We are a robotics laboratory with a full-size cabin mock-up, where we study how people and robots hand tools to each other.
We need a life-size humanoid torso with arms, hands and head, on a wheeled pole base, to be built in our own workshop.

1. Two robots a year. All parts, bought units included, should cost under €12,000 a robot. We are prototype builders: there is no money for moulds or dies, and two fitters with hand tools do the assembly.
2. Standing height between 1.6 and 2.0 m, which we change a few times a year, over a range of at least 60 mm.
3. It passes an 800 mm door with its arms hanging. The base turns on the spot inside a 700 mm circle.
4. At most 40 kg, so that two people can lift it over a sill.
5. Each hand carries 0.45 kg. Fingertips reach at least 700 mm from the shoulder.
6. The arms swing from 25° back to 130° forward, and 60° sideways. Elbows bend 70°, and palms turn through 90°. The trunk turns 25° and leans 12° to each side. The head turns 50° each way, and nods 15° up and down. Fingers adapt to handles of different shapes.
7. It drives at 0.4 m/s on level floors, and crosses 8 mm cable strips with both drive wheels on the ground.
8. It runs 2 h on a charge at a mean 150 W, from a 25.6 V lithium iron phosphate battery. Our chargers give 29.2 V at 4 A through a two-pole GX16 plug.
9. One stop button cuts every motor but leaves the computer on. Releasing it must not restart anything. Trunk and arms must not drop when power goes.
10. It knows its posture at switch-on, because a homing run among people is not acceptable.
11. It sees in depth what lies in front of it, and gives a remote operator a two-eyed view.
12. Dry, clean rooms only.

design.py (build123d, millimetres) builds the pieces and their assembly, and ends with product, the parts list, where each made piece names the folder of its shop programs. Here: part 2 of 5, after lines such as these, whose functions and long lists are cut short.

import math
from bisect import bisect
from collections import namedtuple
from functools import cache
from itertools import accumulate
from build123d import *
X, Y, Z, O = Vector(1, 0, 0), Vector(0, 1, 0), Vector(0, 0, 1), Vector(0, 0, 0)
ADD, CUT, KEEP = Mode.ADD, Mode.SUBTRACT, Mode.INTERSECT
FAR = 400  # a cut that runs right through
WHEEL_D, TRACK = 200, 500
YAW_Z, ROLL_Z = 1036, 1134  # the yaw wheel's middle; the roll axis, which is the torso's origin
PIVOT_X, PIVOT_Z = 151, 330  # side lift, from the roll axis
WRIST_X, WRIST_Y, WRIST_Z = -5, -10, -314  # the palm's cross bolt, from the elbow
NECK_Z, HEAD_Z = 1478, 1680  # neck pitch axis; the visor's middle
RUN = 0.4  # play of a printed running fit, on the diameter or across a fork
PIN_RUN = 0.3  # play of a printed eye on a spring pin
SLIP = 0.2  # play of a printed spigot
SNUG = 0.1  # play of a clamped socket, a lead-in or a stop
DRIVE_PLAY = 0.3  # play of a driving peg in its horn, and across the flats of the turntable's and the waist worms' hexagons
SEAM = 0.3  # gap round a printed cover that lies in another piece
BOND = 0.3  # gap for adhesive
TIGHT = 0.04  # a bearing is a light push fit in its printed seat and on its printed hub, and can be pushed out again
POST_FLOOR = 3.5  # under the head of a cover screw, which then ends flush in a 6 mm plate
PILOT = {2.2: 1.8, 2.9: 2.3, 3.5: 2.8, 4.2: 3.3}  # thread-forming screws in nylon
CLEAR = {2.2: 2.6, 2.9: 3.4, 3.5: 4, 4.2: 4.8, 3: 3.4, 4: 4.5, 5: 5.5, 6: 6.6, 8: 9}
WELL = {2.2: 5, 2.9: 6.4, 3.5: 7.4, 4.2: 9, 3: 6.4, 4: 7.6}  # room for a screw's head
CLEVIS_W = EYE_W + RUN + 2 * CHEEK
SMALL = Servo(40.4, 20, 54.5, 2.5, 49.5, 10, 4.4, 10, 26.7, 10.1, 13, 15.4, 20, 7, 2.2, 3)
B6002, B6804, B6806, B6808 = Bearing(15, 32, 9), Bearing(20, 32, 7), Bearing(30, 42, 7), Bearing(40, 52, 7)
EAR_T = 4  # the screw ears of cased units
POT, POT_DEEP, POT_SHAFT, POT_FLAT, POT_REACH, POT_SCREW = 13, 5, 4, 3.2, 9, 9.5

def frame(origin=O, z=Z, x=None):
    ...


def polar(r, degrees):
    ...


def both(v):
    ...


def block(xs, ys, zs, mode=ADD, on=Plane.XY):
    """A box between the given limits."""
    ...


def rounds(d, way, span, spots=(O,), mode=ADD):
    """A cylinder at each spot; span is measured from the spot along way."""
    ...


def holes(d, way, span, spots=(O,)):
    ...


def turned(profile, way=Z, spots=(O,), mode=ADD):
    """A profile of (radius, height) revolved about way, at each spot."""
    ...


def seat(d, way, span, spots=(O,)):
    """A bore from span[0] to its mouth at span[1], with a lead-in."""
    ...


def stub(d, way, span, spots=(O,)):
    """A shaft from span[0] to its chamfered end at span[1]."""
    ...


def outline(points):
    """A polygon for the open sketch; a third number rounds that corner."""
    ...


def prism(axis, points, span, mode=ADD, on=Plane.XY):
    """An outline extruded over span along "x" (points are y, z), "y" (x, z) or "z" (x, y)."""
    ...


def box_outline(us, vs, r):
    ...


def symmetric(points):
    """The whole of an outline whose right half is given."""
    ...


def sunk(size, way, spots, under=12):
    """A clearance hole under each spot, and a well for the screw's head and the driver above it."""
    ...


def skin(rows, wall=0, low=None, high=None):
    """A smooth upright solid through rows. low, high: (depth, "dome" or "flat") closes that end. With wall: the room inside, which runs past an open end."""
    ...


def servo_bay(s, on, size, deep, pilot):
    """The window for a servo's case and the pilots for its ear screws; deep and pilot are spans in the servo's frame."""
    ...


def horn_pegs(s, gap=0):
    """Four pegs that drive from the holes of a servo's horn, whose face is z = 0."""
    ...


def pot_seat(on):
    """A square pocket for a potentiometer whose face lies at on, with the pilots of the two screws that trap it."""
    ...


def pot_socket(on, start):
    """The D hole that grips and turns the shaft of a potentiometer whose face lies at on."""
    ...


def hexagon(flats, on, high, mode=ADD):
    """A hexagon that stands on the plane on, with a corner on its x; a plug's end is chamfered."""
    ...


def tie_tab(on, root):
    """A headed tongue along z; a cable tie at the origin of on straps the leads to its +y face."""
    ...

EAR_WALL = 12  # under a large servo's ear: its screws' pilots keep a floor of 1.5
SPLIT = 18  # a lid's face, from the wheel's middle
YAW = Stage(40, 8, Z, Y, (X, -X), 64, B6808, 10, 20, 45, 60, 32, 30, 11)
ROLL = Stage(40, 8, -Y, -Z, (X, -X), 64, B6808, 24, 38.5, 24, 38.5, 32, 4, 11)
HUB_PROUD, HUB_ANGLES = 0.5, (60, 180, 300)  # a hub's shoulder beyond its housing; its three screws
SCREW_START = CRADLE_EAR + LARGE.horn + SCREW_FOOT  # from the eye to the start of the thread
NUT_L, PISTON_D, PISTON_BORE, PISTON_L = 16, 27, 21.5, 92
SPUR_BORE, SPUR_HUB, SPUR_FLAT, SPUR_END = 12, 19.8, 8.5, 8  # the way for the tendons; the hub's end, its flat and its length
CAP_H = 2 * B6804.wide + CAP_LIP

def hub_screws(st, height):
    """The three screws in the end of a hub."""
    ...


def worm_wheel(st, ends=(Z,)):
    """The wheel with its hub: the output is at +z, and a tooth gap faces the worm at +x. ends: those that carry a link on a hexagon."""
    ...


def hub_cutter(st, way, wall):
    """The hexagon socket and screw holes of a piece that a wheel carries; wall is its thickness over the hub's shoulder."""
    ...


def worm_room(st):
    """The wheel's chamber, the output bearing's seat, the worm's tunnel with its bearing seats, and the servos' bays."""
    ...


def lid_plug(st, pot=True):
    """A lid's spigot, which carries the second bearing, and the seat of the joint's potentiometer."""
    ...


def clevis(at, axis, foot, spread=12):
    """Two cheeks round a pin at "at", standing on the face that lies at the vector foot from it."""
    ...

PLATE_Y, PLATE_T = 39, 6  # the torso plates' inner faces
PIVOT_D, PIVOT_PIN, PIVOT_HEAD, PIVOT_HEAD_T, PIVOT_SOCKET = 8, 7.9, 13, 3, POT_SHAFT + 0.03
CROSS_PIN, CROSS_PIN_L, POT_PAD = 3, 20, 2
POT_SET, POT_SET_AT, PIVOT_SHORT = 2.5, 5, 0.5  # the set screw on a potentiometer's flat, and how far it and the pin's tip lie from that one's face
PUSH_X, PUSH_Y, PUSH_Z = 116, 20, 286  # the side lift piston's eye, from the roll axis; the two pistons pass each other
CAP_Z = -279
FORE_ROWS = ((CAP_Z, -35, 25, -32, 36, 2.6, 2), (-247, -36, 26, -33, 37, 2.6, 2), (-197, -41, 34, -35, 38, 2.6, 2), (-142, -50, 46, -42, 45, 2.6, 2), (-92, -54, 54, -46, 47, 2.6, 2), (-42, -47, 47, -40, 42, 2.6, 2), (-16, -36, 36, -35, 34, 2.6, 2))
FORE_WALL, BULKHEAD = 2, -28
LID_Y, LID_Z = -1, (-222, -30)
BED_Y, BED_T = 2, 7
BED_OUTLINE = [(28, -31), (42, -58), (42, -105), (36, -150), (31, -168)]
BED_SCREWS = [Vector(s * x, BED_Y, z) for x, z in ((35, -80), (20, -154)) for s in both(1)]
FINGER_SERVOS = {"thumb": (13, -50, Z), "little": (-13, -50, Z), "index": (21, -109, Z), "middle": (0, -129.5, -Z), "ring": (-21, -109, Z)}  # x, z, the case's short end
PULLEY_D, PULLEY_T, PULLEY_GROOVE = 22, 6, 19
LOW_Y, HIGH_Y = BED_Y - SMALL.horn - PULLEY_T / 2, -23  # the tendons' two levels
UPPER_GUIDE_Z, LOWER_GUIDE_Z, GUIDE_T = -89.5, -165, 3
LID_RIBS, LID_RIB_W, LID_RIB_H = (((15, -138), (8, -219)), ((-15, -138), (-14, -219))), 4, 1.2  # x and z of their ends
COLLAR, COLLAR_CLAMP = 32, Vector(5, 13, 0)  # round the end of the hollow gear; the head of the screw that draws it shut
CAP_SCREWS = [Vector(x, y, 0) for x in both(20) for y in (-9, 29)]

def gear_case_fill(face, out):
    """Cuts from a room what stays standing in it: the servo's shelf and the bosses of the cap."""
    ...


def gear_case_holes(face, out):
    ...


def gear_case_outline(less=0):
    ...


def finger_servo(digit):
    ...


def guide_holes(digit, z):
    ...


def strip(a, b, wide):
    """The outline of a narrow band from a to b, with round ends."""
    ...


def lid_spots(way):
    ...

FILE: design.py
def make_left_forearm_lid():
    with BuildPart() as room:
        add(skin(FORE_ROWS, FORE_WALL))
        for way in both(X):
            holes(9, way, (0, 30), lid_spots(way))
    with BuildPart() as ribs:
        for a, b in LID_RIBS:
            prism("y", strip(a, b, LID_RIB_W), (-FAR, LID_Y))
        add(skin(FORE_ROWS, -LID_RIB_H), mode=KEEP)
    with BuildPart() as lid:
        add(skin(FORE_ROWS))
        add(ribs.part)
        add(room.part, mode=CUT)
        block(both(FAR), (-FAR, LID_Y - 0.3), (LID_Z[0] + 0.3, LID_Z[1] - 0.3), KEEP)
        for way in both(X):
            sunk(2.9, way, [p + way * 2 for p in lid_spots(way)], 3)
        prism("y", box_outline(both(10), (-144, -79), 9), both(FAR), CUT)  # over the middle pulley
        prism("x", box_outline((-24, 10), (-141, -83), 12), (-FAR, 0), CUT)  # on the side toward the body
        for x in (-12, 0, 12):
            prism("y", box_outline((x - 1.5, x + 1.5), (-70, -52), 1.4), both(FAR), CUT)  # vents
    return lid.part


def make_servo_bed():
    with BuildPart() as bed:
        prism("y", symmetric(BED_OUTLINE), (BED_Y, BED_Y + BED_T))
        for z, half in ((UPPER_GUIDE_Z, 28), (LOWER_GUIDE_Z, 29)):
            prism("z", [(half, BED_Y), (-half, BED_Y), (-half + 2, HIGH_Y - 3.5, 4), (half - 2, HIGH_Y - 3.5, 4)], (z - GUIDE_T / 2, z + GUIDE_T / 2))
        for way in both(X):
            for p in lid_spots(way):
                block((p.X, p.X - way.X * 8), (p.Y - 4, BED_Y), (p.Z - 5, p.Z + 5))
            holes(PILOT[2.9], -way, (0, 8), lid_spots(way))
        for digit in FINGER_SERVOS:
            servo_bay(SMALL, finger_servo(digit), 2.9, (-BED_T, 0), (-BED_T, 0))
            holes(3, Z, both(GUIDE_T / 2), guide_holes(digit, LOWER_GUIDE_Z) + (guide_holes(digit, UPPER_GUIDE_Z) if FINGER_SERVOS[digit][1] > UPPER_GUIDE_Z else []))
        block(both(21), (BED_Y, BED_Y + BED_T), (-139, -99), CUT)  # the three lower servos share one window
        holes(CLEAR[2.9], Y, (0, BED_T), BED_SCREWS)
    return bed.part


def make_pulley():
    r, groove, mid = PULLEY_D / 2, PULLEY_GROOVE / 2, PULLEY_T / 2
    with BuildPart() as pulley:
        turned([(0, 0), (r, 0), (r, mid - 1.8), (groove, mid - 0.6), (groove, mid + 0.6), (r, mid + 1.8), (r, PULLEY_T), (0, PULLEY_T)])
        horn_pegs(SMALL)
        sunk(3, Z, [Z * 3])
        holes(2, Z, (mid - 0.6, PULLEY_T), [polar(groove - 1, a) for a in both(20)])  # each line takes a full turn round the groove, and is drawn tight and knotted here
    return pulley.part


def make_gear_cap():
    """Closes the wrist and the head's drive, and carries the hollow gear's two bearings. The lip between them takes the thrust both ways."""
    with BuildPart() as cap:
        add(Solid.make_loft([gear_case_outline().outer_wire(), (Pos(0, 0, CAP_H) * gear_case_outline(1.5)).outer_wire()]))
        seat(B6804.outer - TIGHT, Z, (B6804.wide, 0))
        seat(B6804.outer - TIGHT, Z, (CAP_H - B6804.wide, CAP_H))
        holes(B6804.outer - 4, Z, (0, CAP_H))
        sunk(2.9, Z, [p + Z * 4 for p in CAP_SCREWS])
        prism("z", box_outline(both(13), (20, 40), 8), (0, CAP_H - 3), CUT)
    return cap.part


def gear_socket(face, way):
    """A slit collar on the end of the hollow gear, from face along way. One screw draws it shut; the tip of another lies in the hub's cross hole."""
    middle, span, clamp = face + way * (SPUR_END / 2), (face.Z, (face + way * SPUR_END).Z), COLLAR_CLAMP
    ring = face - way * HUB_PROUD
    rounds(COLLAR, way, (0, SPUR_END), [face])
    rounds(B6804.bore + 3, way, (0, HUB_PROUD), [ring])  # bears on the outer bearing's inner ring
    rounds(7, -Y, (0, COLLAR / 2), [middle])
    block((clamp.X - 14, clamp.X), (SPUR_FLAT, clamp.Y + 4), span)
    block((clamp.X, FAR), (clamp.Y - 3.3, FAR), span, CUT)
    with BuildSketch(frame(ring, way, Y)) as socket:
        Circle((SPUR_HUB + SNUG) / 2)
        with Locations((SPUR_FLAT + SNUG / 2 + 5, 0)):
            Rectangle(10, 30, mode=CUT)
    extrude(socket.sketch, HUB_PROUD + SPUR_END, mode=CUT)
    block(both(0.5), (0, FAR), (ring.Z, span[1]), CUT)
    holes(PILOT[2.9], -Y, (0, COLLAR / 2), [middle])
    holes(PILOT[2.9], -X, (0, COLLAR), [middle + clamp])
    holes(CLEAR[2.9], -X, (0, clamp.X), [middle + clamp])


# ================================================================ hand: the left one; the origin is the middle of the cross bolt
FORK_X, LUG_X, LUG_R = (7, 14), 21, 8
FORK_TOP = CAP_Z - CAP_H - HUB_PROUD - WRIST_Z
PALM_ROWS = ((-90, -55, 35, -10, 10, 4, 0), (-70, -56, 38, -11, 11, 4, 0), (-45, -54, 38, -12, 12, 4, 0), (-20, -47, 34, -12, 12, 4, 0), (-LUG_R, -39, 31, -11, 11, 4, 0))
PALM_EDGE = [(45, 0), (45, -87), (-13, -87), (-16, -80), (-35, -78), (-38, -72), (-65, -66), (-65, 0)]
KNUCKLES = {"index": (26, -95, 0), "middle": (-1, -95, -1), "ring": (-25, -87, -7), "little": (-47, -78, -12), "thumb": (45, -38, 102)}  # x, z, and the way it points from straight down
FINGER, THUMB = 15, 17  # thickness
PROXIMAL, SHORT_PROXIMAL, MEDIAL, DISTAL, THUMB_PROXIMAL = 44, 28, 30, 31, 40
TONGUE, HINGE_PIN, KNUCKLE_GAP = 6, 2, 0.5
TENDON_D, TENDON_Y, TENDON_WAY, TENDON_SLOT, TENDON_CORE = 0.7, 4.5, 2.4, 1.6, 6.2
TIP_CAP, TIP_CAP_L, TIP_BORE, TIP_NOSE = 14, 13, 11, 11.3
PALM_HINGE = frame(Vector(-44, 0, -18), Vector(math.sin(math.radians(30)), 0, -math.cos(math.radians(30))), Y)
PALM_KNUCKLES = {"palm": ((0, 9), (23, 33), (47, 57)), "little": ((9, 23),), "ring": ((33, 47),)}  # along the palm's hinge
KNUCKLE_D, PALM_GAP, PALM_PIN = 16, 1.5, 4
THUMB_X, THUMB_ROOM, THUMB_Z = 25, 9.5, (-55, -25)  # the thumb base's pin, and the notch that it swings in
THUMB_CROSS = Vector(THUMB_X, 0, -41.5)  # where the thumb's lines pass that pin
TENDON_BAY = [(7, -LUG_R + 1), (11, -22), (11, -66), (30, -69, 2), (30, -79, 2), (-6, -79, 2), (-6, -62), (-24, -29, 3), (-7, -14), (-7, -LUG_R + 1)]
BACK_Y, BACK_OUTLINE = 8.5, [(23, -11, 4), (23, -22), (14.5, -23), (14.5, -58), (33, -60, 5), (33, -86, 4), (-9, -86, 4), (-9, -62), (-31, -24, 4), (-24, -11, 4)]
BACK_SCREWS = [Vector(x, BACK_Y + 2, z) for x, z in ((-21, -17), (17, -16), (12.5, -82))]
PALM_WAYS = {"ring": Vector(-9, 0, -46), "little": Vector(-18, 0, -30), "thumb": Vector(8, 0, -44)}  # where their tendons leave the bay


def knuckle(digit):
    """The frame of a digit's first pin: x is the pin, the digit points along -z."""
    x, z, angle = KNUCKLES[digit]
    return Plane(Pos(x, 0, z) * Rot(0, -angle, 0))


def way_in(digit):
    """Where a digit's tendons enter its knuckle."""
    return knuckle(digit).from_local_coords((0, 0, 10))


def finger_section(size):
    return box_outline(both(size / 2), both(size / 2), 0.32 * size)


def fork_end(size, back, on):
    """A fork round the pin at the origin of on, whose stem reaches back along +z. Its square heel stops the finger when that is straight."""
    heel = size / 2 + KNUCKLE_GAP - SNUG
    with BuildPart() as fork:
        prism("z", finger_section(size), (-heel, back))
        with BuildSketch(Plane.YZ):
            Circle(size / 2 - 0.2)
            Rectangle(size + 2, back, align=(Align.CENTER, Align.MIN))
            Rectangle(size, size, align=(Align.MIN, Align.MAX))
        extrude(amount=size, both=True, mode=KEEP)
        block(both((TONGUE + RUN) / 2), both(size), (-size, size / 2 + KNUCKLE_GAP), CUT)
        holes(HINGE_PIN, X, both(size))
    with Locations(on.location):
        add(fork.part)


def tendon_slot(on, mouth, wide):
    """Frees both lines where they cross the pin along the x of on: the closing line spans the bend, the opening line runs over a round core."""
    inner = TENDON_Y - TENDON_WAY / 2
    with BuildSketch(Plane(on.location * Plane.YZ.location)) as slot:
        add(outline([(inner, -mouth), (20, -mouth), (20, 20), (-inner, 20), (-inner, 0), (inner, 0)]))
        Circle(TENDON_CORE, mode=CUT)
        add(outline([(-inner, -mouth), (-inner, 20), (-20, 20), (-20, -mouth)]))
    extrude(slot.sketch, wide / 2, both=True, mode=CUT)


def tendon_pull(size, bend):
    """How much of the closing line a knuckle gives up at this bend."""
    mouth, arm = size / 2 + KNUCKLE_GAP, TENDON_Y + (TENDON_WAY - TENDON_D) / 2
    return 2 * (mouth - math.hypot(mouth, arm) * math.sin(math.atan2(mouth, arm) - math.radians(bend) / 2))


def tongue(size):
    prism("x", [(-size / 2, -size / 2 - 1), (size / 2, -size / 2 - 1), (size / 2, size / 2 - 0.3, size / 2 - 0.4), (-size / 2, size / 2 - 0.3, size / 2 - 0.4)], both(TONGUE / 2))
    holes(HINGE_PIN + PIN_RUN, X, both(size))
    tendon_slot(Plane.XY, size / 2 + KNUCKLE_GAP, TENDON_SLOT)


def tendon_ways(a, b):
    """Two channels, for the closing and the opening line."""
    holes(TENDON_WAY, (b - a).normalized(), (0, (b - a).length), [a + Y * y for y in both(TENDON_Y)])


def phalanx(length, size=FINGER):
    with BuildPart() as part:
        fork_end(size, length - size / 2 - KNUCKLE_GAP, Plane.XY.offset(-length))
        tongue(size)
        tendon_ways(-Z * (size / 2 + KNUCKLE_GAP), -Z * length)
    return part.part


def fingertip(size=FINGER):
    neck = TIP_CAP_L - DISTAL
    with BuildPart() as tip:
        prism("z", finger_section(size), (neck, -size / 2 - KNUCKLE_GAP))
        chamfer(tip.edges().group_by(Axis.Z)[0], (size - TIP_CAP) / 2 + 0.3)
        tongue(size)
        turned([(0, neck), (TIP_NOSE / 2, neck), (TIP_NOSE / 2, 6 - DISTAL), (TIP_NOSE / 2 - 2, 4 - DISTAL), (0, 4 - DISTAL)])
        tendon_ways(-Z * (size / 2 + KNUCKLE_GAP), Z * (neck + 4))
        holes(4, Y, both(size), [Z * (neck + 4)])  # the two lines are knotted together in here
    return tip.part


def make_tip_cap():
    with BuildPart() as cap:
        with Locations((0, 0, -TIP_CAP_L / 2)):
            Cylinder(TIP_CAP / 2, TIP_CAP_L)
        fillet(cap.edges().sort_by(Axis.Z)[0], 6)
        turned([(0, 0), (TIP_BORE / 2, 0), (TIP_BORE / 2, 6 - TIP_CAP_L), (TIP_BORE / 2 - 2, 4 - TIP_CAP_L), (0, 4 - TIP_CAP_L)], mode=CUT)
    return cap.part


def make_wrist_fork():
    with BuildPart() as fork:
        prism("z", box_outline(both(25), both(16), 13), (FORK_TOP - SPUR_END, FORK_TOP))
        gear_socket(Z * FORK_TOP, -Z)
        for s in both(1):
            prism("x", [(-LUG_R, FORK_TOP - SPUR_END), (LUG_R, FORK_TOP - SPUR_END), (LUG_R, -LUG_R, 2), (-LUG_R, -LUG_R, 2)], (s * FORK_X[0], s * FORK_X[1]))
        holes(6.2, X, both(LUG_X))
    return fork.part


def palm_piece(name):
    """The palm, or one of the two segments that fold on its slanted hinge. Outlines: across the hinge toward the little finger, and along it."""
    g, way, at = PALM_GAP, PALM_HINGE.z_dir, [PALM_HINGE.origin]
    side = {"palm": [(-g, -40), (-g, 58), (20 - g, 100), (20, 140), (-120, 140), (-120, -40)], "little": [(g, 9), (g, 26), (61, 86), (61, 9)], "ring": [(g, 31), (g, 57), (21 + g, 100), (70, 100)]}[name]
    with BuildPart() as piece:
        add(skin(PALM_ROWS))
        prism("y", PALM_EDGE, both(20), KEEP)
        prism("x", [(-v, u) for v, u in side], both(20), KEEP, PALM_HINGE)
        for owner, spans in PALM_KNUCKLES.items():
            for a, b in spans:
                if owner != name:
                    holes(KNUCKLE_D + 1.2, way, (a - RUN / 2, b + RUN / 2), at)
        for a, b in PALM_KNUCKLES[name]:
            rounds(KNUCKLE_D, way, (a + RUN / 2, b - RUN / 2), at)
            if name != "palm":  # a heel stops the segment in the plane of the palm
                block((KNUCKLE_D / 2 - 1, KNUCKLE_D / 2 + 3), (-g - 1, g - SLIP), (a + RUN / 2, b - RUN / 2), on=PALM_HINGE)
        holes(PALM_PIN + (0 if name == "palm" else PIN_RUN), way, (-20, 55), at)
        digits = ("index", "middle") if name == "palm" else (name,)
        for digit in digits:
            fork_end(FINGER, 13, knuckle(digit))
            tendon_ways(knuckle(digit).from_local_coords((0, 0, 18 if name == "palm" else 11)), knuckle(digit).origin)
        for digit in ("ring", "little"):
            tendon_ways(PALM_WAYS[digit], way_in(digit))
        if name == "palm":
            for s in both(1):
                prism("x", [(-LUG_R, -LUG_R - 1), (LUG_R, -LUG_R - 1), (LUG_R, LUG_R, 7.5), (-LUG_R, LUG_R, 7.5)], (s * (FORK_X[1] + SLIP / 2), s * LUG_X))
            holes(6.2, X, both(LUG_X))
            block((THUMB_X - THUMB_ROOM, FAR), both(20), THUMB_Z, CUT)
            holes(PALM_PIN, Z, (THUMB_Z[0] - 8, -LUG_R), [X * THUMB_X])
            tendon_ways(PALM_WAYS["thumb"], way_in("thumb"))
            prism("y", TENDON_BAY, (-7.5, 20), CUT)
            prism("y", BACK_OUTLINE, (BACK_Y, 20), CUT)
            holes(PILOT[2.2], -Y, (0, 11), BACK_SCREWS)
    return piece.part


def make_left_hand_cover():
    with BuildPart() as cover:
        with BuildSketch(Plane.XZ.offset(-BACK_Y)):
            add(outline(BACK_OUTLINE))
            offset(amount=-SEAM)
        extrude(amount=5, dir=Y)
        add(skin(tuple((z, x0 - 1, x1 + 1, y0, y1 + 1.5, *rest) for z, x0, x1, y0, y1, *rest in PALM_ROWS)), mode=KEEP)
        sunk(2.2, Y, BACK_SCREWS)
    return cover.part


def make_left_thumb_base():
    low, high = THUMB_Z[0] + RUN / 2, THUMB_Z[1] - RUN / 2
    with BuildPart() as base:
        prism("z", box_outline((THUMB_X - 8.5, THUMB_X + 9.5), both(THUMB / 2), 8), (low, high))
        block((THUMB_X - THUMB_ROOM + SLIP, THUMB_X), (0, THUMB / 2), (low, high))  # the heel stops it in the plane of the palm
        fork_end(THUMB, 16, knuckle("thumb"))
        holes(PALM_PIN + PIN_RUN, Z, (low, high), [X * THUMB_X])
        tendon_slot(frame(THUMB_CROSS, -X, Z), 8, 5)
        tendon_ways(way_in("thumb") - Vector(3, 0, 0.6), knuckle("thumb").origin)
    return base.part


# ================================================================ waist yaw; the origin is the middle of its wheel
POLE_TOP, HIP_WALL = 965, 2.5
YAW_FOOT, YAW_BORE, INSERT_D, INSERT_L = POLE_TOP - YAW_Z, 34, 6, 8
YAW_SOCKET = YAW.near - YAW.deep  # the floor of the wheel's hexagon
HIP_R, HIP_X, HIP_Y, HIP_STEP = 92, 115, (-30, 86), -21
HIP_VENT_ANGLE, HIP_VENT_W, HIP_VENT_Z = 68, 16, (-44, -25)  # from straight ahead; the vents run square through the wall
YAW_LID_SCREWS = [polar(48, a) - Z * 23 for a in range(45, 360, 90)]
FLANGE_SCREWS = [polar(35, a) for a in range(45, 360, 90)]
HIP_SCREWS = [Vector(x, -71, 11) for x in both(48)]
HIP_REAR_SCREWS = [Vector(x, HIP_Y[1], 11) for x in both(40)]
TABLE_T, TABLE_SEAT = 10, 7
TABLE_SCREWS = [Vector(x, y, 0) for x in both(40) for y in both(29)]


def hip_outline(less):
    with BuildSketch() as shape:
        Circle(HIP_R - less)
        add(outline(box_outline(both(HIP_X - less), (HIP_Y[0] + less, HIP_Y[1] - less), 16 - less)))
    return shape.sketch


def make_yaw_housing():
    with BuildPart() as housing:
        prism("z", symmetric([(26, -53, 20), (53, -36, 12), (53, -10), (YAW.mount, -10), (YAW.mount, 77), (50, 77), (44, 68, 8)]), (-SPLIT, YAW.floor))
        extrude(Pos(0, 0, YAW.floor - 3) * hip_outline(HIP_WALL + 0.4), 3, dir=Z)
        for p in HIP_SCREWS:
            block((p.X - 4, p.X + 4), (p.Y + 3, p.Y + 13), (p.Z - 4, YAW.floor - 1))
        for p in HIP_REAR_SCREWS:
            block((p.X - 4, p.X + 4), (p.Y - HIP_WALL - 10, p.Y - HIP_WALL), (p.Z - 4, YAW.floor - 1))
        worm_room(YAW)
        holes(PILOT[3.5], Z, (0, 18), YAW_LID_SCREWS)
        holes(PILOT[2.9], Y, (0, 13), HIP_SCREWS)
        holes(PILOT[2.9], -Y, (0, 11), HIP_REAR_SCREWS)
    return housing.part


def make_yaw_foot():
    with BuildPart() as foot:
        turned([(0, -SPLIT), (53, -SPLIT), (53, -23), (38, -23), (31, -32), (31, YAW_FOOT), (0, YAW_FOOT)])
        rounds(13, Z, (YAW_FOOT, YAW_FOOT + 21), FLANGE_SCREWS)
        lid_plug(YAW)
        seat(YAW_BORE, Z, (-YAW.lid, YAW_FOOT))
        block(both(4), (0, FAR), (YAW_FOOT, YAW_FOOT + 10), CUT)  # for the potentiometer's lead
        holes(CLEAR[3.5], Z, (0, 5), YAW_LID_SCREWS)
        holes(INSERT_D, Z, (YAW_FOOT, YAW_FOOT + INSERT_L + 2), FLANGE_SCREWS)
    return foot.part


def hip_body(less, floor):
    low = YAW_FOOT + floor
    with BuildPart() as hip:
        with BuildSketch(Plane.XZ):
            add(outline([(0, low), (62 - less / 2, low, 40 - less), (HIP_R - less, -52 + less / 2, 22 - less), (HIP_R - less, YAW.floor + less), (0, YAW.floor + less)]))
        revolve(axis=Axis.Z)
        with BuildPart(mode=Mode.ADD) as top:
            prism("z", box_outline(both(HIP_X - less), (HIP_Y[0] + less, HIP_Y[1] - less), 16 - less), (HIP_STEP + less, YAW.floor + less))
            fillet(top.edges().group_by(Axis.Z)[0], 6 - less)
    return hip.part


def make_hip_cover():
    """Hangs on the yaw housing, and drops down over the pole's flange for service."""
    with BuildPart() as cover:
        add(hip_body(0, 0))
        add(hip_body(HIP_WALL, 3), mode=CUT)
        for p in HIP_SCREWS:
            prism("z", [(p.X * 0.89, -80), (p.X * 1.11, -73.5), (p.X * 1.11, p.Y + 3), (p.X * 0.89, p.Y + 3)], (p.Z - 5.5, p.Z + 5.5))
        sunk(2.9, -Y, HIP_SCREWS)
        holes(CLEAR[2.9], -Y, (0, HIP_WALL), HIP_REAR_SCREWS)
        holes(FLANGE_D + 2, Z, (-FAR, YAW_FOOT + 5))
        for s in both(1):
            prism("y", box_outline(both(HIP_VENT_W / 2), HIP_VENT_Z, 4), (-FAR, 0), CUT, Plane(Rot(0, 0, s * HIP_VENT_ANGLE)))
            prism("y", box_outline(sorted((s * 88, s * 98)), (4, 30), 4), (70, FAR), CUT)  # the servo's lead lies in this notch
    return cover.part


def make_yaw_wheel():
    with BuildPart() as wheel:
        add(worm_wheel(YAW, ends=()))
        rounds(B6808.bore + 8, Z, (YAW_SOCKET - 6, 0))
        hexagon(YAW.hexagon, frame(Z * YAW.near, -Z, X), YAW.deep, CUT)
        holes(PILOT[3.5], Z, (YAW_SOCKET - 14, YAW_SOCKET), [polar(YAW.screw_r, a) for a in HUB_ANGLES])
    return wheel.part


def make_turntable():
    """Its own journal runs in the upper yaw bearing, and its hexagon reaches deep into the wheel; the screws clamp it to the socket's floor, so that it doesn't rock in its play."""
    low, b = YAW.floor + HUB_PROUD, YAW.bearing
    with BuildPart() as table:
        prism("z", box_outline(both(50), both(38), 12), (low, low + TABLE_T))
        rounds(b.bore + 3, Z, (YAW.near + b.wide, low))
        stub(b.bore + TIGHT, Z, (low, YAW.near + SLIP))
        hexagon(YAW.hexagon - DRIVE_PLAY, frame(Z * (YAW.near + SLIP), -Z, YAW.to_worm), YAW.deep + SLIP)
        sunk(3.5, Z, hub_screws(YAW, YAW_SOCKET + TABLE_SEAT), TABLE_SEAT)
        holes(PILOT[3.5], Z, (low, low + TABLE_T), TABLE_SCREWS)
    return table.part


# ================================================================ waist roll and torso; the origin is the middle of the roll wheel
ROLL_FOOT, ROLL_FOOT_T = YAW_Z + YAW.floor + HUB_PROUD + TABLE_T - ROLL_Z, 5
ROLL_LID_SCREWS = [Vector(x, 23, z) for x in both(33.5) for z in both(33)]
WAIST_POSTS = [Vector(x, 0, -25) for x in both(57)]
WAIST_Y, WAIST_Z, WAIST_WALL = (-59, 54), (-76, 38), 2.5
WAIST_SECTIONS = (((45, -59), (114, -22), (114, 22), (68, 54)), ((108, -59), (124, -30), (124, 28), (104, 54)))
WAIST_STRUT, WAIST_SEAMS = ((96, -6), (50, -73)), (((103, -12), (60, -80)), ((68, 4), (106, 7)))  # x and z of their ends, on each side of the belly ring
BELLY_POT = frame(Y * (WAIST_Y[0] + POT_DEEP), Y, X)
RING_R, RING_BORE, RING_Y = 70, 48, -78
PLATE_OUTLINE = [(0, -34), (22, -34, 20), (92, 92, 20), (104, 130, 20), (104, 308, 4), (PIVOT_X - 10, PIVOT_Z - 15, 6), (PIVOT_X + 13, PIVOT_Z - 13, 12), (PIVOT_X + 13, PIVOT_Z + 9, 10), (130, 346, 20), (0, 346)]
PLATE_FACE, RIB_H, RIB_T = PLATE_Y + PLATE_T, 8, 4
WEB_X, WEB_T, WEB_Z, WEB_TENONS, WEB_SCREW_Z = 76, 9, (96, 312), ((150, 180), (268, 300)), (130, 240)
JACK_X = PUSH_X - SCREW_START - 1 - PISTON_L  # the left side lift's cradle
CONVERTER, CONVERTER_Z, CONVERTER_EARS = (76, 60, 32), 154, 90
NECK = NECK_Z - ROLL_Z
NECK_D, NECK_BORE, NECK_CHEEK = 28, 16, 31
NECK_SCREWS = [Vector(x, 0, 328) for x in both(23)]
NECK_EYE, NECK_LEVER = Vector(0, 76, 116), Vector(0, 78, 328)  # the two ends of the neck's piston
BRACKET_FACE = PLATE_FACE + 7
BRACKET_SCREWS = [Vector(x, BRACKET_FACE, z) for x in both(19) for z in (94, 120)]
MIC_POD, MIC_D = frame(Vector(68, -25, 344), Vector(-math.sin(math.radians(15)), 0, math.cos(math.radians(15))), Y), 9.7
CHEST_ROWS = ((150, -152, 152, -82, 60, 3.4, -20), (200, -156, 156, -93, 60, 3.2, -20), (250, -157, 157, -95, 60, 3.2, -20), (300, -152, 152, -83, 60, 3.4, -20), (347, -140, 140, -62, 60, 4, -20))
CHEST_NOTCH = [(123, 360), (123, 270, 6), (160, 249), (200, 249), (200, 360)]
THROAT = [(-44, 349), (0, 332, 10), (44, 349)]
THROAT_PAD = ((24, 42), (340, 346))  # x and z of the pads inside the chest's top, which keep the throat's edge blunt
CHEST_SCREWS = [Vector(s * x, -PLATE_FACE - POST_FLOOR, z) for x, z in ((42, 320), (134, 190)) for s in both(1)]
BAND_ROWS = ((41, -131, 131, -76, 60, 5, -10), (80, -137, 137, -79, 60, 5, -10), (114, -141, 141, -80, 60, 5, -10), (149, -141, 141, -79, 60, 5, -10))
BAND_SCREWS = [Vector(x, -PLATE_FACE - POST_FLOOR, 84) for x in both(72)]
BACK_ROWS = ((41, -131, 131, -80, 80, 4, 0), (80, -137, 137, -80, 98, 4, 0), (116, -141, 141, -80, 108, 3.8, 0), (200, -154, 154, -80, 114, 3.4, 0), (286, -140, 140, -80, 110, 3.4, 0), (330, -128, 128, -80, 101, 3.2, 0), (372, -122, 122, -80, 94, 3, 0))
BACK_COVER_SCREWS = [Vector(s * x, PLATE_FACE + POST_FLOOR, z) for x, z in ((92, 322), (96, 140)) for s in both(1)]
HATCH, HATCH_SCREWS = ((-82, 82), (208, 302)), [Vector(x, PLATE_FACE + POST_FLOOR, 255) for x in both(21.5)]
COVER_WALL, ARMHOLE_Z = 2.5, 212
ARMHOLE_EDGE = [(0, ARMHOLE_Z), (90, ARMHOLE_Z), (85, 252, 100), (72, 296, 60), (48, 323), (0, 323)]  # y and z of the cut that blunts the back cover's inner edge
LEVER_NOTCH_W, LEVER_NOTCH_Z = 34, 336
SENSOR, SENSOR_Z, SENSOR_PITCH = (124, 26, 29), 130, 95
USB_HUB, USB_HUB_Y, USB_HUB_Z, USB_HUB_EARS = (60, 36, 18), 3 - PLATE_Y, 180, 70
BOSS_H = 5
CONTROLLER, CONTROLLER_AT = (53.3, 101.5), Vector(60, PLATE_FACE + BOSS_H, 150)
CONTROLLER_HOLES = [Vector(24.1, -36.8), Vector(-24.1, -35.6), Vector(-24.1, 39.4), Vector(24.1, 45.7)]  # the Mega 2560 pattern
BOARD, BOARD_T, BOARD_AT = (74, 92), 1.6, Vector(66, PLATE_FACE + BOSS_H, 260)
BOARD_HOLES = [Vector(x, y, 0) for x in both(BOARD[0] / 2 - 4.5) for y in both(BOARD[1] / 2 - 4.5)]
MOTOR_PLUGS = {axis: Vector(-25, 32 - 12 * k) for k, axis in enumerate(("neck", "forward lift", "twist", "elbow", "side lift", "waist"))}  # the servo board's sockets
SERVO_PLUGS, RIBBON, TERMINAL = [Vector(30.5, 33 - 6 * k) for k in range(7)], Vector(11, 14), Vector(0, -38)
ARM_AMPS, WAIST_AMPS, LARGE_AMPS = 2.22, 3.33, 5  # the board's current limits for one motor and for a pair; a large servo at stall
TORSO_TIE = frame((117, 72, 237), X, -Z)
PIVOTS = [Vector(x, 0, PIVOT_Z) for x in both(PIVOT_X)]
PLATE_WINDOWS = [Vector(x, 0, 316) for x in both(58)]


def on_back(at, side):
    """The frame of a board that lies on the back plate."""
    return frame(Vector(side * at.X, at.Y, at.Z), Y, -X)


def make_roll_housing():
    with BuildPart() as housing:
        rounds(104, Y, (-20, SPLIT))
        prism("y", symmetric([(ROLL.mount - EAR_WALL, ROLL_FOOT), (ROLL.mount - EAR_WALL, WAIST_Z[0] + 1), (ROLL.mount, WAIST_Z[0] + 1), (ROLL.mount, 9), (40, 9)]), (-20, SPLIT))
        prism("z", box_outline(both(48), both(36), 8), (ROLL_FOOT, ROLL_FOOT + ROLL_FOOT_T))
        stub(62, -Y, (20, ROLL.floor))
        rounds(10, Y, (WAIST_Y[0] + WAIST_WALL, WAIST_Y[1] - WAIST_WALL), WAIST_POSTS)
        worm_room(ROLL)
        holes(PILOT[3.5], -Y, (0, 18), ROLL_LID_SCREWS)
        holes(CLEAR[3.5], Z, (ROLL_FOOT, ROLL_FOOT + ROLL_FOOT_T), TABLE_SCREWS)
        for y in WAIST_Y:
            holes(PILOT[3.5], Y, (y, y - math.copysign(16, y)), WAIST_POSTS)
    return housing.part


def make_roll_lid():
    with BuildPart() as lid:
        turned([(0, SPLIT), (52, SPLIT), (52, 23), (31, 23), (31, ROLL.lid), (0, ROLL.lid)], Y)
        lid_plug(ROLL, pot=False)
        holes(CLEAR[3.5], -Y, (0, 5), ROLL_LID_SCREWS)
    return lid.part


def waist_body(less):
    with BuildPart() as waist:
        for z, half in zip((WAIST_Z[0] - less, WAIST_Z[1] + less), WAIST_SECTIONS):
            with BuildSketch(Plane.XY.offset(z)):
                add(outline(symmetric([(x - less * (1 if abs(y) < 50 else 0.4), y - math.copysign(less, y) * (0.6 if abs(y) < 50 else 1), 12 - less) for x, y in half])))
        loft(ruled=True)
    return waist.part


def waist_relief(lines, wide, less):
    """Bands on the waist's front: they stand proud of it, or are what a groove of depth less takes away."""
    with BuildPart() as bands:
        for s in both(1):
            for (x0, z0), (x1, z1) in lines:
                prism("y", strip((s * x0, z0), (s * x1, z1), wide), (-FAR, -5))
        add(waist_body(less), mode=KEEP if less < 0 else CUT)
    return bands.part


def waist_cover(side):
    """side -1 is the front half, 1 the rear one."""
    with BuildPart() as cover:
        add(waist_body(0))
        if side < 0:
            add(waist_relief([WAIST_STRUT], 8, -2))
            add(waist_relief(WAIST_SEAMS, 1.6, 0.8), mode=CUT)
        add(waist_body(WAIST_WALL), mode=CUT)
        block(both(FAR), (side * 0.25, -side * FAR), both(FAR), CUT)
        if side < 0:
            rounds(32, Y, (0.5 - POT_DEEP, 2), [BELLY_POT.origin])
            pot_seat(BELLY_POT)
            for s in both(1):
                prism("y", [(s * 103, 24, 3), (s * 119, 26, 3), (s * 115, -19, 3), (s * 101, -4, 3)], (-FAR, -12), CUT)
            holes(4.4, -Z, (0, 18), [BELLY_POT.origin - Y * 0.8])  # for the potentiometer's leads
        holes(CLEAR[3.5], Y, both(FAR), WAIST_POSTS)
    return cover.part


def make_belly_ring():
    back, front, inner = -WAIST_Y[0], -RING_Y, RING_BORE / 2
    with BuildPart() as ring:
        with BuildSketch():
            add(outline([(inner, -back), (RING_R, -back), (RING_R, 4 - front, 5), (52, -front, 8), (38, -front, 4), (inner, 10 - front)]))
        revolve(axis=Axis.Y)
        prism("y", [(-38, -52), (-31, WAIST_Z[0], 3), (31, WAIST_Z[0], 3), (38, -52)], (-back, 6 - front))
        prism("y", [(-8, inner + 2), (-5, 10, 3), (5, 10, 3), (8, inner + 2)], (-back, 11 - front))
        turned([(inner + 8, back), (54, back), (54, front - 4), (40, front - 4), (inner + 8, front - 10)], -Y, mode=CUT)
        sunk(3.5, -Y, [p - Y * (back + 4) for p in WAIST_POSTS], 4)
    return ring.part


def torso_plate(way):
    """What the front and the back plate have in common."""
    span = (way.Y * PLATE_Y, way.Y * PLATE_FACE)
    prism("y", [p for p in symmetric(PLATE_OUTLINE) if p[0]], span)
    rounds(44, way, (PLATE_FACE, PLATE_FACE + 2))
    ribs = (way.Y * PLATE_Y, way.Y * (PLATE_Y - RIB_H))
    block(both(WEB_X - 6), ribs, (107, 107 + RIB_T))
    for s in both(1):
        block((s * 90, s * (90 + RIB_T)), ribs, (107, 255))
    add(hub_cutter(ROLL, way, PLATE_T + 2), mode=CUT)
    for s in both(1):
        for z in WEB_TENONS:
            block((s * (WEB_X - SLIP / 2), s * (WEB_X + WEB_T + SLIP / 2)), span, (z[0] - SLIP, z[1] + SLIP), CUT)
    holes(CLEAR[3.5], Y, span, [*NECK_SCREWS, *web_screws()])
    holes(PIVOT_D, Y, both(FAR), PIVOTS)
    holes(24, Y, span, PLATE_WINDOWS)


def web_screws():
    return [Vector(x, 0, z) for x in both(WEB_X + WEB_T / 2) for z in WEB_SCREW_Z]

def make_front_plate():
    span = (-PLATE_FACE, -PLATE_Y)
    with BuildPart() as plate:
        torso_plate(-Y)
        for s in both(1):
            prism("y", [(s * 100, 160), (s * 141, 180, 6), (s * 141, 200, 6), (s * 100, 208)], span)
            prism("y", box_outline(sorted((s * 12, s * 64)), (160, 290), 10), span, CUT)
        prism("y", [(0, 42, 8), (42, 104, 8), (-42, 104, 8)], span, CUT)
        prism("y", THROAT, span, CUT)
        rounds(10, -Y, (PLATE_FACE, -BELLY_POT.origin.Y - 2.5))
        pot_socket(BELLY_POT, 2.5)
        holes(PILOT[2.9], Y, (0, 12), CHEST_SCREWS + BAND_SCREWS)
        holes(CLEAR[4], Y, span, [Vector(x, 0, SENSOR_Z) for x in both(SENSOR_PITCH / 2)])
        prism("y", box_outline(both(10), (SENSOR_Z - 6, SENSOR_Z + 6), 3), span, CUT)  # passes a USB-C plug
        hub_ears = [Z * (USB_HUB_Z + z) for z in both(USB_HUB_EARS / 2)]
        rounds(12, Y, (-PLATE_Y, USB_HUB_Y), hub_ears)
        holes(PILOT[3.5], Y, (-PLATE_FACE, USB_HUB_Y), hub_ears)
    return plate.part


def make_back_plate():
    span = (PLATE_Y, PLATE_FACE)
    posts = [on_back(at, s).from_local_coords(p) for at, spots in ((CONTROLLER_AT, CONTROLLER_HOLES), (BOARD_AT, BOARD_HOLES)) for p in spots for s in both(1)]
    with BuildPart() as plate:
        for p in PIVOTS:
            prism("y", box_outline((p.X - POT_SCREW - 4.5, p.X + POT_SCREW + 4.5), (p.Z - 8, p.Z + 8), 6), (PLATE_Y, PLATE_FACE + POT_PAD))
        torso_plate(Y)
        rounds(7, -Y, (0, BOSS_H), posts)
        holes(PILOT[2.9], -Y, (0, BOSS_H + 4), posts)
        prism("y", box_outline(both(21), (130, 210), 3), span, CUT)  # the neck's cradle stands in this window
        block(both(NECK_D / 2), span, (302, FAR), CUT)  # and its lever in this notch
        prism("y", box_outline(both(24), (50, 78), 10), span, CUT)
        for s in both(1):
            prism("y", box_outline(sorted((s * 42, s * 72)), (200, 213), 5), span, CUT)  # the converter's wires come through here
        holes(PILOT[2.9], -Y, (0, 14), BACK_COVER_SCREWS + BRACKET_SCREWS + HATCH_SCREWS)
        holes(PILOT[2.9], Y, both(FAR), [p + X * x for x in both(POT_SCREW) for p in PIVOTS])
        holes(POT_SET + 0.5, Z, (0, 20), [p + Y * (PLATE_FACE + POT_PAD - POT_SET_AT) for p in PIVOTS])  # the set screws go in through these
        x, y, z = TORSO_TIE.origin
        for s in both(1):  # a post for each arm's harness
            prism("z", [(s * u, v) for u, v in ((100, PLATE_Y), (112, PLATE_Y), (112, y), (104, y), (104, PLATE_FACE), (100, PLATE_FACE))], (z - 5, z + 5))
            tie_tab(frame((s * x, y, z), X * s, -Z * s), 8)
    return plate.part


def make_torso_web():
    """The right one, which carries the left side lift's cradle; the other is the same, turned about z."""
    span = (-WEB_X - WEB_T, -WEB_X)
    with BuildPart() as web:
        block(span, both(PLATE_Y), WEB_Z)
        for z in WEB_TENONS:
            block(span, both(PLATE_FACE - 0.5), z)
        prism("x", box_outline((-PUSH_Y - 15.5, -PUSH_Y + 15.5), (PUSH_Z - 26, PUSH_Z + 16), 12), span, CUT)  # the other piston passes here
        prism("x", box_outline(both(22), (208, 244), 10), span, CUT)
        prism("x", box_outline(both(22), (122, 186), 10), span, CUT)  # lets the converter's heat out
        clevis(Vector(JACK_X, PUSH_Y, PUSH_Z), Y, X * (-WEB_X - JACK_X))
        for way in both(Y):
            holes(PILOT[3.5], way, (PLATE_Y - 12, PLATE_Y), web_screws()[:2])
        holes(PILOT[3.5], X, span, [Z * (CONVERTER_Z + z) for z in both(CONVERTER_EARS / 2)])
    return web.part


def mic_frame():
    return frame(MIC_POD.from_local_coords((-12, 0, 22)), -Y, X)


def make_neck_base():
    gap = NECK_D / 2 + RUN / 2
    with BuildPart() as half:
        prism("x", [(-PLATE_Y, 316), (PLATE_Y, 316), (PLATE_Y, 346), (16, 372, 12), (-22, 372, 12), (-PLATE_Y, 350)], (0, NECK_CHEEK))
        prism("y", [(NECK_CHEEK + 1, 361), (18, 375), (NECK_CHEEK + 1, 375)], both(FAR), CUT)
        prism("x", [(-16, 325), (12, 325), (12, 300), (FAR, 300), (FAR, FAR), (-40, FAR), (-18, 346)], (0, gap), CUT)
        block((NECK_CHEEK - 1, 84), (-PLATE_Y, -15), (340, 346))
        prism("z", box_outline(both(12), both(13), 4), (-1, 34), on=MIC_POD)
        holes(MIC_D + BOND, -Y, (-5, 1), [mic_frame().origin])  # microphones
        holes(4, Y, (0, 30), [mic_frame().origin])
    with BuildPart() as base:
        add(half.part)
        mirror(about=Plane.YZ)
        holes(PIVOT_D, X, both(NECK_CHEEK), [Z * NECK])
        holes(CROSS_PIN + 2, -Y, (0, FAR), [Z * NECK])  # the cross pin goes in through this
        holes(PILOT[2.9], X, (-NECK_CHEEK, 10 - NECK_CHEEK), [Vector(0, y, NECK) for y in both(POT_SCREW)])
        holes(POT_SET + 0.5, Z, (0, 40), [Vector(POT_SET_AT - NECK_CHEEK, 0, NECK)])  # and the potentiometer's set screw through this
        for way in both(Y):
            holes(PILOT[3.5], way, (PLATE_Y - 12, PLATE_Y), NECK_SCREWS)
    return base.part


def make_neck_bracket():
    with BuildPart() as bracket:
        prism("y", box_outline(both(25), (87, 128), 5), (PLATE_FACE, BRACKET_FACE))
        clevis(NECK_EYE, X, Y * (BRACKET_FACE - NECK_EYE.Y))
        holes(CLEAR[2.9], -Y, (0, BRACKET_FACE - PLATE_FACE), BRACKET_SCREWS)
    return bracket.part


def shell_with_posts(rows, way, spots, high=None, pads=()):
    """A cover's wall, with solid posts that reach in to a torso plate. pads: the x and z between which it is filled out inside."""
    with BuildPart() as room:
        add(skin(rows, COVER_WALL, high=high))
        holes(10, way, (-POST_FLOOR, 90), spots)
        for xs, zs in pads:
            for s in both(1):
                block([s * x for x in xs], both(FAR), zs, CUT)
    add(skin(rows, high=high))
    add(room.part, mode=CUT)


def screw_wells(way, spots):
    r, well = CLEAR[2.9] / 2, WELL[2.9] / 2
    turned([(0, -POST_FLOOR), (r, -POST_FLOOR), (r, 0), (well, 0), (well, 90), (0, 90)], way, spots, CUT)


def make_chest_cover():
    with BuildPart() as cover:
        shell_with_posts(CHEST_ROWS, -Y, CHEST_SCREWS, high=(9, "flat"), pads=[THROAT_PAD])
        block(both(FAR), (-0.25, FAR), (0, FAR), CUT)
        block(both(FAR), (-PLATE_FACE - 0.5, FAR), (ARMHOLE_Z + 118, FAR), CUT)
        for s in both(1):
            prism("y", [(s * p[0], *p[1:]) for p in CHEST_NOTCH], both(FAR), CUT)
            block((s * 104, s * FAR), (-PLATE_FACE - 2, FAR), (ARMHOLE_Z, FAR), CUT)
        prism("y", THROAT, both(FAR), CUT)
        screw_wells(-Y, CHEST_SCREWS)
    return cover.part


def make_band():
    with BuildPart() as band:
        shell_with_posts(BAND_ROWS, -Y, BAND_SCREWS)
        block(both(FAR), (-0.25, FAR), (0, FAR), CUT)
        holes(2 * RING_R + 3, Y, both(FAR))
        for s in both(1):
            block((s * 125, s * FAR), both(FAR), (116, FAR), CUT)
            prism("y", box_outline(sorted((s * 80, s * 118)), (61, 68), 3.4), both(FAR), CUT)
        prism("y", box_outline(both(SENSOR[0] / 2 - 3), (SENSOR_Z - 11, SENSOR_Z + 11), 10), both(FAR), CUT)
        screw_wells(-Y, BAND_SCREWS)
    return band.part


def make_back_cover():
    with BuildPart() as cover:
        shell_with_posts(BACK_ROWS, Y, BACK_COVER_SCREWS, high=(26, "dome"))
        prism("x", [(0.25, 0), (0.25, 349), (-12, 349), (-12, FAR), (-FAR, FAR), (-FAR, 0)], both(FAR), CUT)
        for s in both(1):
            prism("z", [(s * 104, -FAR), (s * 104, PLATE_FACE + 4), (s * 126, PLATE_FACE + 4), (s * 126, FAR), (s * FAR, FAR), (s * FAR, -FAR)], (ARMHOLE_Z, 349), CUT)
            prism("x", ARMHOLE_EDGE, (s * 104, s * FAR), CUT)
        prism("z", symmetric([(42, -FAR), (42, PLATE_Y + 2, 8)]), (326, FAR), CUT)  # round the neck
        prism("y", box_outline(both(LEVER_NOTCH_W / 2), (LEVER_NOTCH_Z, FAR), 8), (0, FAR), CUT)  # and its lever
        prism("y", box_outline(*HATCH, 14), (60, FAR), CUT)
        for x in range(-60, 61, 20):
            prism("y", box_outline((x - 3, x + 3), (130, 185), 2.9), (60, FAR), CUT)  # vents
        screw_wells(Y, BACK_COVER_SCREWS)
    return cover.part


def make_hatch():
    with BuildPart() as hatch:
        shell_with_posts(BACK_ROWS, Y, HATCH_SCREWS, high=(26, "dome"))
        prism("y", box_outline(*[(a + 0.4, b - 0.4) for a, b in HATCH], 13.6), (PLATE_FACE - 1, FAR), KEEP)
        screw_wells(Y, HATCH_SCREWS)
    return hatch.part


def make_servo_board():
    with BuildPart() as board:
        prism("z", box_outline(both(BOARD[0] / 2), both(BOARD[1] / 2), 3), (0, BOARD_T))
        holes(3.2, Z, (0, BOARD_T), BOARD_HOLES)
    return board.part


def make_controller():
    w, l = CONTROLLER
    with BuildPart() as board:
        block(both(w / 2), both(l / 2), (0, BOARD_T))
        for x in both(w / 2 - 2.5):
            block((x - 1.3, x + 1.3), (-30, 36), (BOARD_T, 10))  # socket strips
        block(both(21), (l / 2 - 5.5, l / 2 - 0.5), (BOARD_T, 10))
        block((-17, -5), (-l / 2 - 6, 10 - l / 2), (BOARD_T, 12.5))  # USB
        block(both(7), both(7), (BOARD_T, 3))
        holes(3.2, Z, (0, BOARD_T), CONTROLLER_HOLES)
    return board.part


def eared_box(size, pitch, hole, fins=0):
    """A potted or cased unit that stands on z = 0, with a screw ear at each end along x."""
    l, w, h = size
    with BuildPart() as unit:
        prism("z", box_outline(both(l / 2), both(w / 2), 3), (0, h))
        prism("z", box_outline(both(pitch / 2 + 6), both(min(w / 2 - 4, 14)), 4), (0, EAR_T))
        holes(hole, Z, (0, EAR_T), [X * x for x in both(pitch / 2)])
        if fins:
            with Locations((0, 0, h)), GridLocations(0, w / (fins + 1), 1, fins):
                Box(l, 3, 8, mode=CUT)
    return unit.part


def make_depth_camera():
    """Its back is z = 0."""
    w, d, h = SENSOR
    with BuildPart() as camera:
        prism("z", box_outline(both(w / 2), both(h / 2), h / 2 - 1), (0, d))
        holes(11, Z, (d - 1, d), [X * x for x in (-47, -12, 18, 47)])
        holes(4, Z, (0, 6), [X * x for x in both(SENSOR_PITCH / 2)])
    return camera.part


def make_microphone():
    with BuildPart() as mic:
        stub(MIC_D, -Z, (0, 5))
    return mic.part


# ================================================================ neck; the origin is on its pitch axis
NECK_FACE, NECK_FLARE = Z * 235, (138, 166)


def make_neck_post():
    lever, r = NECK_LEVER - Z * NECK, NECK_D / 2
    with BuildPart() as room:
        extrude(Pos(0, 0, NECK_FLARE[1] + 2) * gear_case_outline(2), NECK_FACE.Z - NECK_FLARE[1], dir=Z)
        gear_case_fill(NECK_FACE, Z)
    with BuildPart() as post:
        rounds(NECK_D, Z, (0, NECK_FLARE[1]))
        prism("x", box_outline(both(r + 1), (-r - 1, r + 1), r), both(r))
        extrude(Pos(0, 0, NECK_FLARE[1]) * gear_case_outline(), NECK_FACE.Z - NECK_FLARE[1], dir=Z)
        turned([(0, NECK_FLARE[0]), (r, NECK_FLARE[0]), (21, NECK_FLARE[1]), (0, NECK_FLARE[1])])
        prism("x", [(0, -12), (0, 10), (lever.Y - 20, lever.Z + 16), (lever.Y - 20, lever.Z + 2)], both(7))
        prism("x", box_outline((lever.Y - 23, lever.Y - 14), (lever.Z + 2, lever.Z + 17), 2), both(CLEVIS_W / 2))
        clevis(lever, X, Vector(0, -16, 9), 6)
        add(room.part, mode=CUT)
        turned([(0, 18), (NECK_BORE / 2, 18), (NECK_BORE / 2, NECK_FLARE[0]), (18, NECK_FLARE[1]), (18, NECK_FLARE[1] + 3), (0, NECK_FLARE[1] + 3)], mode=CUT)
        prism("y", box_outline(both(5), (18, 46), 4.9), (0, FAR), CUT)  # the head's leads go in here
        gear_case_holes(NECK_FACE, Z)
        seat(PIVOT_D, X, (-r, r))
        holes(CROSS_PIN, Y, (-NECK_D, CROSS_PIN_L + PIVOT_D))  # deep enough to drive the cross pin clear
    return post.part


# ================================================================ head; the origin is on the yaw axis, level with the visor's middle
HEAD_ROWS = ((-126, -24, 24, -72, -34, 2.4, -53), (-112, -37, 37, -80, -4, 2.4, -42), (-80, -52, 52, -87, 44, 2.4, -24), (-50, -64, 64, -90, 72, 2.5, -10), (0, -73, 73, -92, 90, 2.5, -2), (40, -73, 73, -89, 92, 2.5, 0), (105, -67, 67, -81, 86, 2.6, 0))
HEAD_ENDS, HEAD_WALL = dict(low=(5, "flat"), high=(34, "dome")), 2
FACE_OUTLINE, FACE_Y = [(31, -113, 12), (48, -51), (55, 50), (54, 91, 20)], (-26, -100)  # from the front; the depths between which its seam is cut
VISOR_ROWS = ((-52, -73, 73, -96, 80, 2.6, -8), (-20, -81, 81, -100, 90, 2.6, -4), (15, -85, 85, -101, 96, 2.6, 0), (68, -79, 79, -93, 96, 2.6, 0))
VISOR_SIDE = [(-110, -53), (-22, -36, 14), (-3, 0, 20), (-3, 56, 8), (-30, 64, 20), (-110, 45)]
VISOR_PAD, VISOR_SCREW = 77, Vector(0, -20, 23)
EAR, EAR_D, EAR_X = Vector(0, 24, -3), 48, 83
FRAME_LOW = NECK_Z + NECK_FACE.Z + CAP_H + HUB_PROUD - HEAD_Z
FRAME_X, FRAME_Y, FRAME_T = 58, -56, 6
SKULL_SCREWS = [Vector(FRAME_X + 3, -8, z) for z in (8, 38)]
FACE_SCREWS = [Vector(0, FRAME_Y - 3, z) for z in (-22, 36)]
CAMERAS, CAMERA, LENS_D = [Vector(x, FRAME_Y, 8) for x in both(25)], 30, 14
CAMERA_HOLES = [Vector(s * 11.5, s * 11.5, 0) for s in both(1)]


def camera_frame(at):
    return frame(at, -Y, X)


def make_head_frame():
    top = FRAME_LOW + SPUR_END
    with BuildPart() as part:
        prism("z", symmetric([(30, FRAME_Y), (30, -34), (FRAME_X, -14), (FRAME_X, 4), (14, 18)]), (top, top + 4))
        gear_socket(Z * FRAME_LOW, Z)
        for s in both(1):
            prism("x", box_outline((-14, 4), (0, top + 3), 1), (s * (FRAME_X - FRAME_T), s * FRAME_X))
            holes(PILOT[2.9], X * s, (FRAME_X - FRAME_T, FRAME_X), [Vector(0, p.Y, p.Z) for p in SKULL_SCREWS])
        prism("y", symmetric([(8, -29, 4), (42, -9, 4), (42, 26, 4), (30, 40), (30, top + 1)]), (FRAME_Y, FRAME_Y + FRAME_T))
        holes(SPUR_BORE + 2, Z, (top, top + 4))
        block(both(COLLAR / 2 + 1), (0, FAR), (top, top + 4), CUT)  # frees the collar's jaws
        holes(8, -Y, (40, 60), [Z * (FRAME_LOW + SPUR_END / 2)])  # the driver reaches the cross screw through this
        holes(PILOT[2.9], Y, (0, 10), FACE_SCREWS)
        holes(12, Y, (0, FRAME_T), CAMERAS)
        holes(PILOT[2.2], Y, (0, FRAME_T), [camera_frame(at).from_local_coords(p) for at in CAMERAS for p in CAMERA_HOLES])
    return part.part


def make_camera():
    with BuildPart() as camera:
        prism("z", box_outline(both(CAMERA / 2), both(CAMERA / 2), 2), (0, 2))
        block(both(8), both(8), (2, 7))
        stub(LENS_D, Z, (7, 24))
        holes(CLEAR[2.2], Z, (0, 2), CAMERA_HOLES)
    return camera.part


@cache
def face_cone():
    """From the head's middle through the face's outline on the skin. It parts face and skull nearly square to their wall, so that neither has a feather edge."""
    head, edges = skin(HEAD_ROWS, **HEAD_ENDS), (Plane.XZ * outline(symmetric(FACE_OUTLINE))).wire().order_edges()
    on_skin = lambda p: min((hit for hit, _ in head.find_intersection_points(Axis(p, Y))), key=lambda hit: hit.Y)
    runs = [[on_skin(edge @ (k / 6)) for k in range(6)] for edge in edges]
    seam = [[*run, following[0]] for run, following in zip(runs, runs[1:] + runs[:1])]
    return Solid.make_loft([Wire([Edge.make_spline([p * (y / p.Y) for p in run], parameters=range(7)) for run in seam]) for y in FACE_Y], ruled=True)


def make_left_skull():
    with BuildPart() as room:
        add(skin(HEAD_ROWS, HEAD_WALL, **HEAD_ENDS))
        holes(10, X, (-3, 30), SKULL_SCREWS)
        holes(9, X, (VISOR_PAD - 10, FAR), [VISOR_SCREW])
    with BuildPart() as skull:
        add(skin(HEAD_ROWS, **HEAD_ENDS))
        turned([(0, 45), (EAR_D / 2, 45), (EAR_D / 2, EAR_X - 3), (EAR_D / 2 - 3, EAR_X), (0, EAR_X)], X, [EAR])
        rounds(11, X, (65, VISOR_PAD), [VISOR_SCREW])
        add(room.part, mode=CUT)
        holes(EAR_D - 6, X, (40, EAR_X - 2.5), [EAR])
        block((-FAR, 0.15), both(FAR), both(FAR), CUT)
        with Locations(Y * (2 * SEAM)):  # the cone's flanks lean about 1 in 2
            add(face_cone(), mode=CUT)
        holes(NECK_D + 10, Z, (-FAR, -40))
        sunk(2.9, X, SKULL_SCREWS, 3)
        holes(PILOT[2.9], X, (VISOR_PAD - 9, VISOR_PAD), [VISOR_SCREW])
    return skull.part


def make_face_plate():
    with BuildPart() as room:
        add(skin(HEAD_ROWS, HEAD_WALL, **HEAD_ENDS))
        holes(10, -Y, (-3, 60), FACE_SCREWS)
    with BuildPart() as face:
        add(skin(HEAD_ROWS, **HEAD_ENDS))
        add(room.part, mode=CUT)
        add(face_cone(), mode=KEEP)
        holes(LENS_D + 6, -Y, (0, 60), CAMERAS)
        sunk(2.9, -Y, FACE_SCREWS, 3)
    return face.part


def make_visor():
    """Smoke tinted, polished on both faces and clear coated; the two cameras look through it."""
    with BuildPart() as room:
        add(skin(VISOR_ROWS, HEAD_WALL))
        for way in both(X):
            holes(10, way, (VISOR_PAD, FAR), [VISOR_SCREW])
    with BuildPart() as visor:
        add(skin(VISOR_ROWS))
        add(room.part, mode=CUT)
        prism("x", VISOR_SIDE, both(FAR), KEEP)
        for way in both(X):
            sunk(2.9, way, [VISOR_SCREW + way * (VISOR_PAD + 2.5)], 3)
    return visor.part


# ================================================================ base; sizes are from the floor under the pole
AXLE_Z = WHEEL_D / 2
DECK_D, DECK_Z, DECK_T, NOTCH_X, NOTCH_Y = 540, 127, 5, 206, 108
DECK_TOP = DECK_Z + DECK_T
WHEEL_W, WHEEL_WEB, WHEEL_PCD = 50, 8, 42
WHEEL_X = (TRACK - WHEEL_W) / 2  # the face that a wheel is screwed to
WHEEL_SCREWS = [polar(WHEEL_PCD / 2, a) for a in range(45, 360, 90)]
BLOCK_X, BLOCK_T, BLOCK_W, BLOCK_LOW, BLOCK_PITCH, BLOCK_BORE, BLOCK_TAP = 204, 22, 50, 22, 36, 28, 13
BLOCK_SEAT = B6002.outer - 0.02  # 32 N7
HUB_END, HUB_NECK, HUB_D, HUB_T, HUB_SPIGOT, HUB_SPIGOT_L, HUB_TAIL, HUB_TAIL_L = 58, 19, 56, 6, 20, 6, 12, 14
HUB_FIT = 0.01  # k5 in the bearings
MOTOR_X, MOTOR_D, MOTOR_L, MOTOR_SHAFT, MOTOR_BOSS = 136, 36, 110, 8, 22
MOTOR_SCREWS = [polar(14, a) for a in range(45, 360, 90)]
COUPLING_X, COUPLING_D, COUPLING_L, COUPLING_HUB = 144, 30, 35, 12
COUPLING_SCREWS = [Vector(10, 4, z) for z in (4.5, COUPLING_L - 4.5)]  # under their heads
CASTOR_Y, CASTOR_D, CASTOR_H, CASTOR_TRAIL, CASTOR_PLATE = 232, 75, 100, 30, (77, 67, 2.5)
CASTOR_HOLES = [Vector(x, y, 0) for x in both(61.5 / 2) for y in both(51.5 / 2)]
CASTOR_AXLE = Vector(-CASTOR_TRAIL, 0, CASTOR_D / 2 - CASTOR_H)
CASTOR_SPACER = (14, 2.5, DECK_Z - CASTOR_H)  # over the front castor: diameter, wall, length
SWING, SWING_T, SWING_W, SWING_LOW, SWING_LIFT = Vector(0, 92, 88), 3, 90, 77, 5.3  # the rear castor's arm: pivot, sheet, width, lower edge, degrees
SPRING_WIRE, SPRING_D, SPRING_COILS, SPRING_FREE, SPRING_L = 1.8, 17, 5, 35.5, DECK_Z - CASTOR_H - SWING_T
SPRING_BOLTS = [Vector(x, 184, 0) for x in both(22)]
HANGER_W, HANGER_SCREWS = SWING_W + 2 * SWING_T + 1, [Vector(x, SWING.Y + y, 0) for x in both(30) for y in both(12)]
RELAY, RELAY_AT, RELAY_EARS = (50, 30, 28), Vector(0, -140, DECK_Z), 62
DECK_SLOT = (-85, -219, 30, 8)
PEDESTAL_TOP, PEDESTAL_X, PEDESTAL_FOOT = 182, 78, 114
BOX_TOP, BOX_X, BOX_FOOT, BOX_Y, BOX_T = 262, 117, 137, (46, 178), 1.5
BOX_MID = sum(BOX_Y) / 2
BATTERY, BATTERY_AT, BATTERY_EARS = (156, 110, 104), Vector(-18, BOX_MID, DECK_TOP + BOX_T), 170
CONTACTOR, CONTACTOR_AT, CONTACTOR_EARS = (44, 30, 48), Vector(95, 96, DECK_TOP + BOX_T), 56
DRIVER, DRIVER_AT, DRIVER_EARS = (84, 60, 26), Vector(115, -85, DECK_Z), 96
COMPUTER, COMPUTER_AT, COMPUTER_EARS = (104, 76, 34), Vector(-122, -85, DECK_Z), 116
HANDLE, HANDLE_CUT, HANDLE_PITCH = (136, 70), (108, 52), 123
PANEL = {"Fuse holder": (92, 204, 14), "Main switch": (92, 236, 20), "Charging socket": (92, 172, 16), "Logic fuse": (71, 220, 14), "Charging fuse": (71, 188, 14), "Reset button": (70, 247, 12)}  # x, z and hole in the tray's rear wall
DIODE, DIODE_AT, DIODE_EARS = (36, 22, 7), Vector(24, BOX_Y[1] - 1 - BOX_T, 196), 46
ANTENNA_AT, ANTENNA_D = Vector(-BOX_X, 62, 218), 8
STOP_BOX, STOP_HOLE = (68, 62, 26), 16.2
STOP_SCREWS = [Vector(x, 0, 0) for x in both(26)]
DECK_WAY, RISER_WAY, STOP_WAY, GROMMET_D = Vector(92, 145, 0), Vector(0, 0, 244), Vector(95, 0, 204), 22  # cable holes
FOOT_D, FOOT_T, FOOT_HUB, FOOT_H, FOOT_BOLT = 84, 8, 54, 62, 40
